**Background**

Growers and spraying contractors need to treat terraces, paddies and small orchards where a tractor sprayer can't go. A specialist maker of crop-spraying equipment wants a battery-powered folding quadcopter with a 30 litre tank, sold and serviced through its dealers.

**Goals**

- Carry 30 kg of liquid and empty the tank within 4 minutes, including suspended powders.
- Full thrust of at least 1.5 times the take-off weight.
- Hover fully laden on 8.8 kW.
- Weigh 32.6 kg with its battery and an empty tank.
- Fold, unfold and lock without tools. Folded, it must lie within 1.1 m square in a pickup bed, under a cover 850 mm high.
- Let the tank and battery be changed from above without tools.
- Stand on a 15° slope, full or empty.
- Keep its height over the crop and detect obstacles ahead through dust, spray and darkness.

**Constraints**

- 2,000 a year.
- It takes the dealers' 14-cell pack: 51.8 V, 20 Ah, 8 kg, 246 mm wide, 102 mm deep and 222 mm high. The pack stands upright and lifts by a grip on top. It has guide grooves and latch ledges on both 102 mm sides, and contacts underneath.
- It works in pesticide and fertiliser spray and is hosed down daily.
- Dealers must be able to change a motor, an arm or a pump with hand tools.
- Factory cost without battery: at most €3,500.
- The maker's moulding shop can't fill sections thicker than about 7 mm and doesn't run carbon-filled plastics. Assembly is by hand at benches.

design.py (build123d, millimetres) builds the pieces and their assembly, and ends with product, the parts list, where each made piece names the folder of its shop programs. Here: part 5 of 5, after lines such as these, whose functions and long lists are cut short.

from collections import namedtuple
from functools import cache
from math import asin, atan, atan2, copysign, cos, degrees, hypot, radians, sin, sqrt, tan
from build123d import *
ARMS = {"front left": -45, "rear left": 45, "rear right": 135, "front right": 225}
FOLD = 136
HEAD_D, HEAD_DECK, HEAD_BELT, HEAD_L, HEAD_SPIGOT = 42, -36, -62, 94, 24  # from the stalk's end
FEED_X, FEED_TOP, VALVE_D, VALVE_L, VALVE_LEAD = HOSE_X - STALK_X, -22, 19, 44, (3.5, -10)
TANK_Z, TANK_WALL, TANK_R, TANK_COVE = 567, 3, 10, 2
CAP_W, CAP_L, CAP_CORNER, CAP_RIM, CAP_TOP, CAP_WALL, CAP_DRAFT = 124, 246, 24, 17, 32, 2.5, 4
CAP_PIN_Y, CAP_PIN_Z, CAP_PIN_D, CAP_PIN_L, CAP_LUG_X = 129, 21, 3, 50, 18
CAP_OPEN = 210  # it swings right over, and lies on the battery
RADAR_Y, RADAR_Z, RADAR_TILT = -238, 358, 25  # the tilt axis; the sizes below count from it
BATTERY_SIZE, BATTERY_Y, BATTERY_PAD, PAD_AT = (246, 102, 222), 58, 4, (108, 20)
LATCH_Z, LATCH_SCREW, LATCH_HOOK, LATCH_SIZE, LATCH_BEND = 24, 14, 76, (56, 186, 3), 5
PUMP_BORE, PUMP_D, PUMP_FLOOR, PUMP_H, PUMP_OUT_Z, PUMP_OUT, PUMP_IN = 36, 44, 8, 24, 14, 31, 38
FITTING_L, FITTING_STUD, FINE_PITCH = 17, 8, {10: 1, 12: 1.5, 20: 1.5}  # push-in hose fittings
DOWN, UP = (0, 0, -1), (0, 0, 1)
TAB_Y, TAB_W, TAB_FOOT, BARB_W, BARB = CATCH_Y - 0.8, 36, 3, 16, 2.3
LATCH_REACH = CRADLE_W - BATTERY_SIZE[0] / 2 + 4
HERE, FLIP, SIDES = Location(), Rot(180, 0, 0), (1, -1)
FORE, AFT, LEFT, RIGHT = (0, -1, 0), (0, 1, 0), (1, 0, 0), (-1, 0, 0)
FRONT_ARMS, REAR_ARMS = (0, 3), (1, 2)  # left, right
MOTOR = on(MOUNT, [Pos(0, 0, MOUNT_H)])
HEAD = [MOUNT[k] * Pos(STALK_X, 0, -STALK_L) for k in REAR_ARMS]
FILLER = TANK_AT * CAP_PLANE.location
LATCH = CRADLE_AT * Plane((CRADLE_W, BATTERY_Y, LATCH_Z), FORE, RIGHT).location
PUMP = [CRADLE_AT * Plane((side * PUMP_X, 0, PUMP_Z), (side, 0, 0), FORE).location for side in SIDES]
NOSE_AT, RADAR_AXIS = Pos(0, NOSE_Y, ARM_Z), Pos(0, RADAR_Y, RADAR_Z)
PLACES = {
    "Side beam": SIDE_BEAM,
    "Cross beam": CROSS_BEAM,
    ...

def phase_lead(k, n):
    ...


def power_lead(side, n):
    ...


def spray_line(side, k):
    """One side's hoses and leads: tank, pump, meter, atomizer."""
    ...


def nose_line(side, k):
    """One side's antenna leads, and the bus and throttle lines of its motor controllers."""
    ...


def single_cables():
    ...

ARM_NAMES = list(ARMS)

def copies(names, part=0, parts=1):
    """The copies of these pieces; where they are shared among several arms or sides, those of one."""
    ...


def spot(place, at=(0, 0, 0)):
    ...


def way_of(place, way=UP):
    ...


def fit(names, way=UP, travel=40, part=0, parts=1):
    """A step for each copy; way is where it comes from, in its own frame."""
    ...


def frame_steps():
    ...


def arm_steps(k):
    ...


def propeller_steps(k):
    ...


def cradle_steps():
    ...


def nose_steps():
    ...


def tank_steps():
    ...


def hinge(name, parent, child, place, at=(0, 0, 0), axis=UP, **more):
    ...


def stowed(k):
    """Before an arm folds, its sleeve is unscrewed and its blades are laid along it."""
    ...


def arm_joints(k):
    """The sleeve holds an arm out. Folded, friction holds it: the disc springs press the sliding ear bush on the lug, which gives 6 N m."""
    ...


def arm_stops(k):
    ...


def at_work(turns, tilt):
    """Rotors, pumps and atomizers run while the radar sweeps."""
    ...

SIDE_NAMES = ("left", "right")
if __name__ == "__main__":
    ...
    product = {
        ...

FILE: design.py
        "joints": [
            *(joint for k in range(4) for joint in arm_joints(k)),
            *(hinge(f"{side} atomizer", f"{ARM_NAMES[k]} arm", f"{side} disc", head) for side, k, head in zip(SIDE_NAMES, REAR_ARMS, HEAD)),
            *(hinge(f"{side} pump", "frame", f"{side} impeller", pump) for side, pump in zip(SIDE_NAMES, PUMP)),
            hinge("radar tilt", "frame", "radar", RADAR_AXIS, axis=LEFT, range=[-RADAR_TILT, RADAR_TILT]),
            hinge("cap", "frame", "cap", FILLER, (0, CAP_PIN_Y, CAP_PIN_Z), RIGHT, range=[0, CAP_OPEN], after={"cap latch": 8}, holds_by=["Tank cap-1", "Filler collar-1"]),
            {"name": "battery", "type": "slide", "on": "frame", "moves": "battery", "at": spot(PLACES["Battery"][0]), "axis": list(UP), "range": [0, BATTERY_SIZE[2]], "comes_out": True,
             "after": {"battery latch": LATCH_BEND}, "holds_by": "hand"},  # let go, it drops on to its pads and under the latch's hook
        ],
        "stops": [*(stop for k in range(4) for stop in arm_stops(k)), {"joint": "cap", "at": CAP_OPEN, "between": ["Tank cap-1", "Battery-1"]},
                  {"joint": "battery", "at": 0, "between": ["Battery-1", "Battery pad-1"]}],
        "limbs": [
            {"name": "cap latch", "of": "Tank cap-1", "box": [[-TAB_W / 2 - 1, TAB_Y - 6, 0], [TAB_W / 2 + 1, TAB_Y + BARB + 0.5, CAP_TOP - 3]],
             "at": spot(FILLER, (0, TAB_Y - 1, CAP_TOP - 3)), "axis": way_of(FILLER, RIGHT), "range": [0, 8]},
            {"name": "battery latch", "of": "Battery latch-1", "box": [[-LATCH_SIZE[0], 8, -LATCH_SIZE[2] - 8], [LATCH_SIZE[0], LATCH_SIZE[1], LATCH_REACH + 1]],
             "at": spot(LATCH, (0, 8, -LATCH_SIZE[2] / 2)), "axis": way_of(LATCH, RIGHT), "range": [0, LATCH_BEND]},
        ],
        # A rotor lifts 157 N at 2370 rpm and 7.2 N m, and 285 N at 3200 rpm and 13.2 N m. In a laden hover the rear ones lift 172 N, at 7.9 N m.
        # An atomizer throws 5 L/min at 15000 rpm with 0.12 N m.
        "drives": [
            *({"joint": f"{name} rotor", "by": [f"Stator-{k + 1}", f"Magnet ring-{k + 1}"], "rated": 9.1, "peak": 16, "speed": 6 * 3200} for k, name in enumerate(ARMS)),
            *({"joint": f"{side} atomizer", "by": copies("Atomizer motor, Atomizer spindle", n, 2), "rated": 0.125, "peak": 0.16, "speed": 6 * 15000} for n, side in enumerate(SIDE_NAMES)),
            *({"joint": f"{side} pump", "by": copies("Pump motor, Pump spindle", n, 2), "rated": 0.08, "peak": 0.12, "speed": 6 * 12000} for n, side in enumerate(SIDE_NAMES)),
            {"joint": "radar tilt", "by": ["Tilt motor-1", "Tilt rotor-1"], "rated": 0.08, "peak": 0.16, "speed": 120},
        ],
        "tools": [{"on": "Tank-1", "at": [0, 0, TANK_Z - 60], "payload_kg": 30}],
        "balances": True,
        "carries": [{"on": ["Tank-1"], "newtons": 300}],

        # 51.8 V: 14-cell 20 Ah battery, whose own switch with precharge and protection is the isolator; 170 A in hover, 400 A peak. It stands on the socket of the distribution board.
        #   Rotors: one sensorless controller each, 98 A peak, fed by a pair of 8 AWG leads from screw terminals; three 10 AWG phase leads run through each arm.
        #   Pumps and atomizers: drivers inside the motors; on a low battery they take 2.7 A and 5.2 A, behind fuses of 4 A and 6.3 A that break 1500 A; one cable each, with CAN 2.
        #   Spray valves: 0.1 A from the atomizer's driver, which opens its valve only while the disc turns.
        #   Trunk: behind a 3.15 A fuse, with CAN 2 and the signals of meters and level switch, from the distribution board to the power board in the nose.
        # 12 V, twice 1 A: converters on the power board; one for the tilt motor (with its encoder) and both radars, one for the radio and, through it, the camera.
        # 5 V, twice 1 A: converters on the power board. One feeds the flight controller alone; the other its second input and, through a 0.2 A fuse and a diode, the flow meters.
        # CAN 1, flight: flight controller, radio and motor controllers, each of which also has a PWM line of its own, and follows that if the bus fails. Motors stop on disarm.
        #   Its branches meet on the power board, which terminates it.
        # CAN 2, isolated, 250 kbit/s: battery, pumps, atomizers and radars; the pumps stop when it is lost. The sensors' signals pass resistors and clamps.
        # Coaxial leads: satellite antennas to the flight controller, whips to the radio.
        # Liquid, 5 L/min a side: suction filter, pump, flow meter, spray valve, feed pipe, scoop, disc. The valve shuts when the pump stops.
        # The box is shut with its harness in it; each lead ends in a sealed plug at its unit, or a latched one on a board. Plugs, hose ends and cable ties are left undrawn
        "cables": [
            *(power_lead(side, n) for side in SIDES for n in range(4)),
            *(phase_lead(k, n) for k in range(4) for n in (-1, 0, 1)),
            *(line for side, k in zip(SIDES, REAR_ARMS) for line in spray_line(side, k)),
            *(line for side, k in zip(SIDES, FRONT_ARMS) for line in nose_line(side, k)),
            *single_cables(),
        ],
        # Leads and hoses are drawn through each arm before its mount is closed, and plugged before the nose is shut; the order has no step for them
        "order": [*frame_steps(), *cradle_steps(), *nose_steps(), *(step for k in range(4) for step in arm_steps(k)), *tank_steps(), *fit("Battery", UP, 240),
                  *(step for k in range(4) for step in propeller_steps(k))],
        "show": [
            {"move": at_work(2, RADAR_TILT), "seconds": 1.5, "steady": True},
            {"move": at_work(4, -RADAR_TILT), "seconds": 1.5, "steady": True},
            {"move": {"radar tilt": 0, **{joint: value for k in range(4) for joint, value in stowed(k).items() if "rotor" not in joint}}, "seconds": 1.2},
            {"move": {f"{name} fold": FOLD for name in ARMS}, "seconds": 2},
        ],
        "spec": {
            "grams": 32600,
            "volts": 51.8,
            "watts": 8800,
            "loads": [{"on": "Motor hub-1", "newtons": 285, "way": list(UP), "at": spot(MOTOR[0])}],  # full thrust: 1.75 times the laden weight on four rotors
            "flows": [*({"of": "water", "bar": 1, "in": spot(pump, (0, 0, PUMP_IN + FITTING_L - 2)), "out": spot(pump, (PUMP_OUT + FITTING_L - 2, 0, PUMP_OUT_Z)), "bore": 3} for pump in PUMP),
                      *({"of": "water", "bar": 1, "in": spot(head, (FEED_X, 0, FEED_TOP - FITTING_STUD - 2)), "out": spot(head, (FEED_X, 0, 2 - HEAD_L)), "bore": 5} for head in HEAD)],
        },
    }
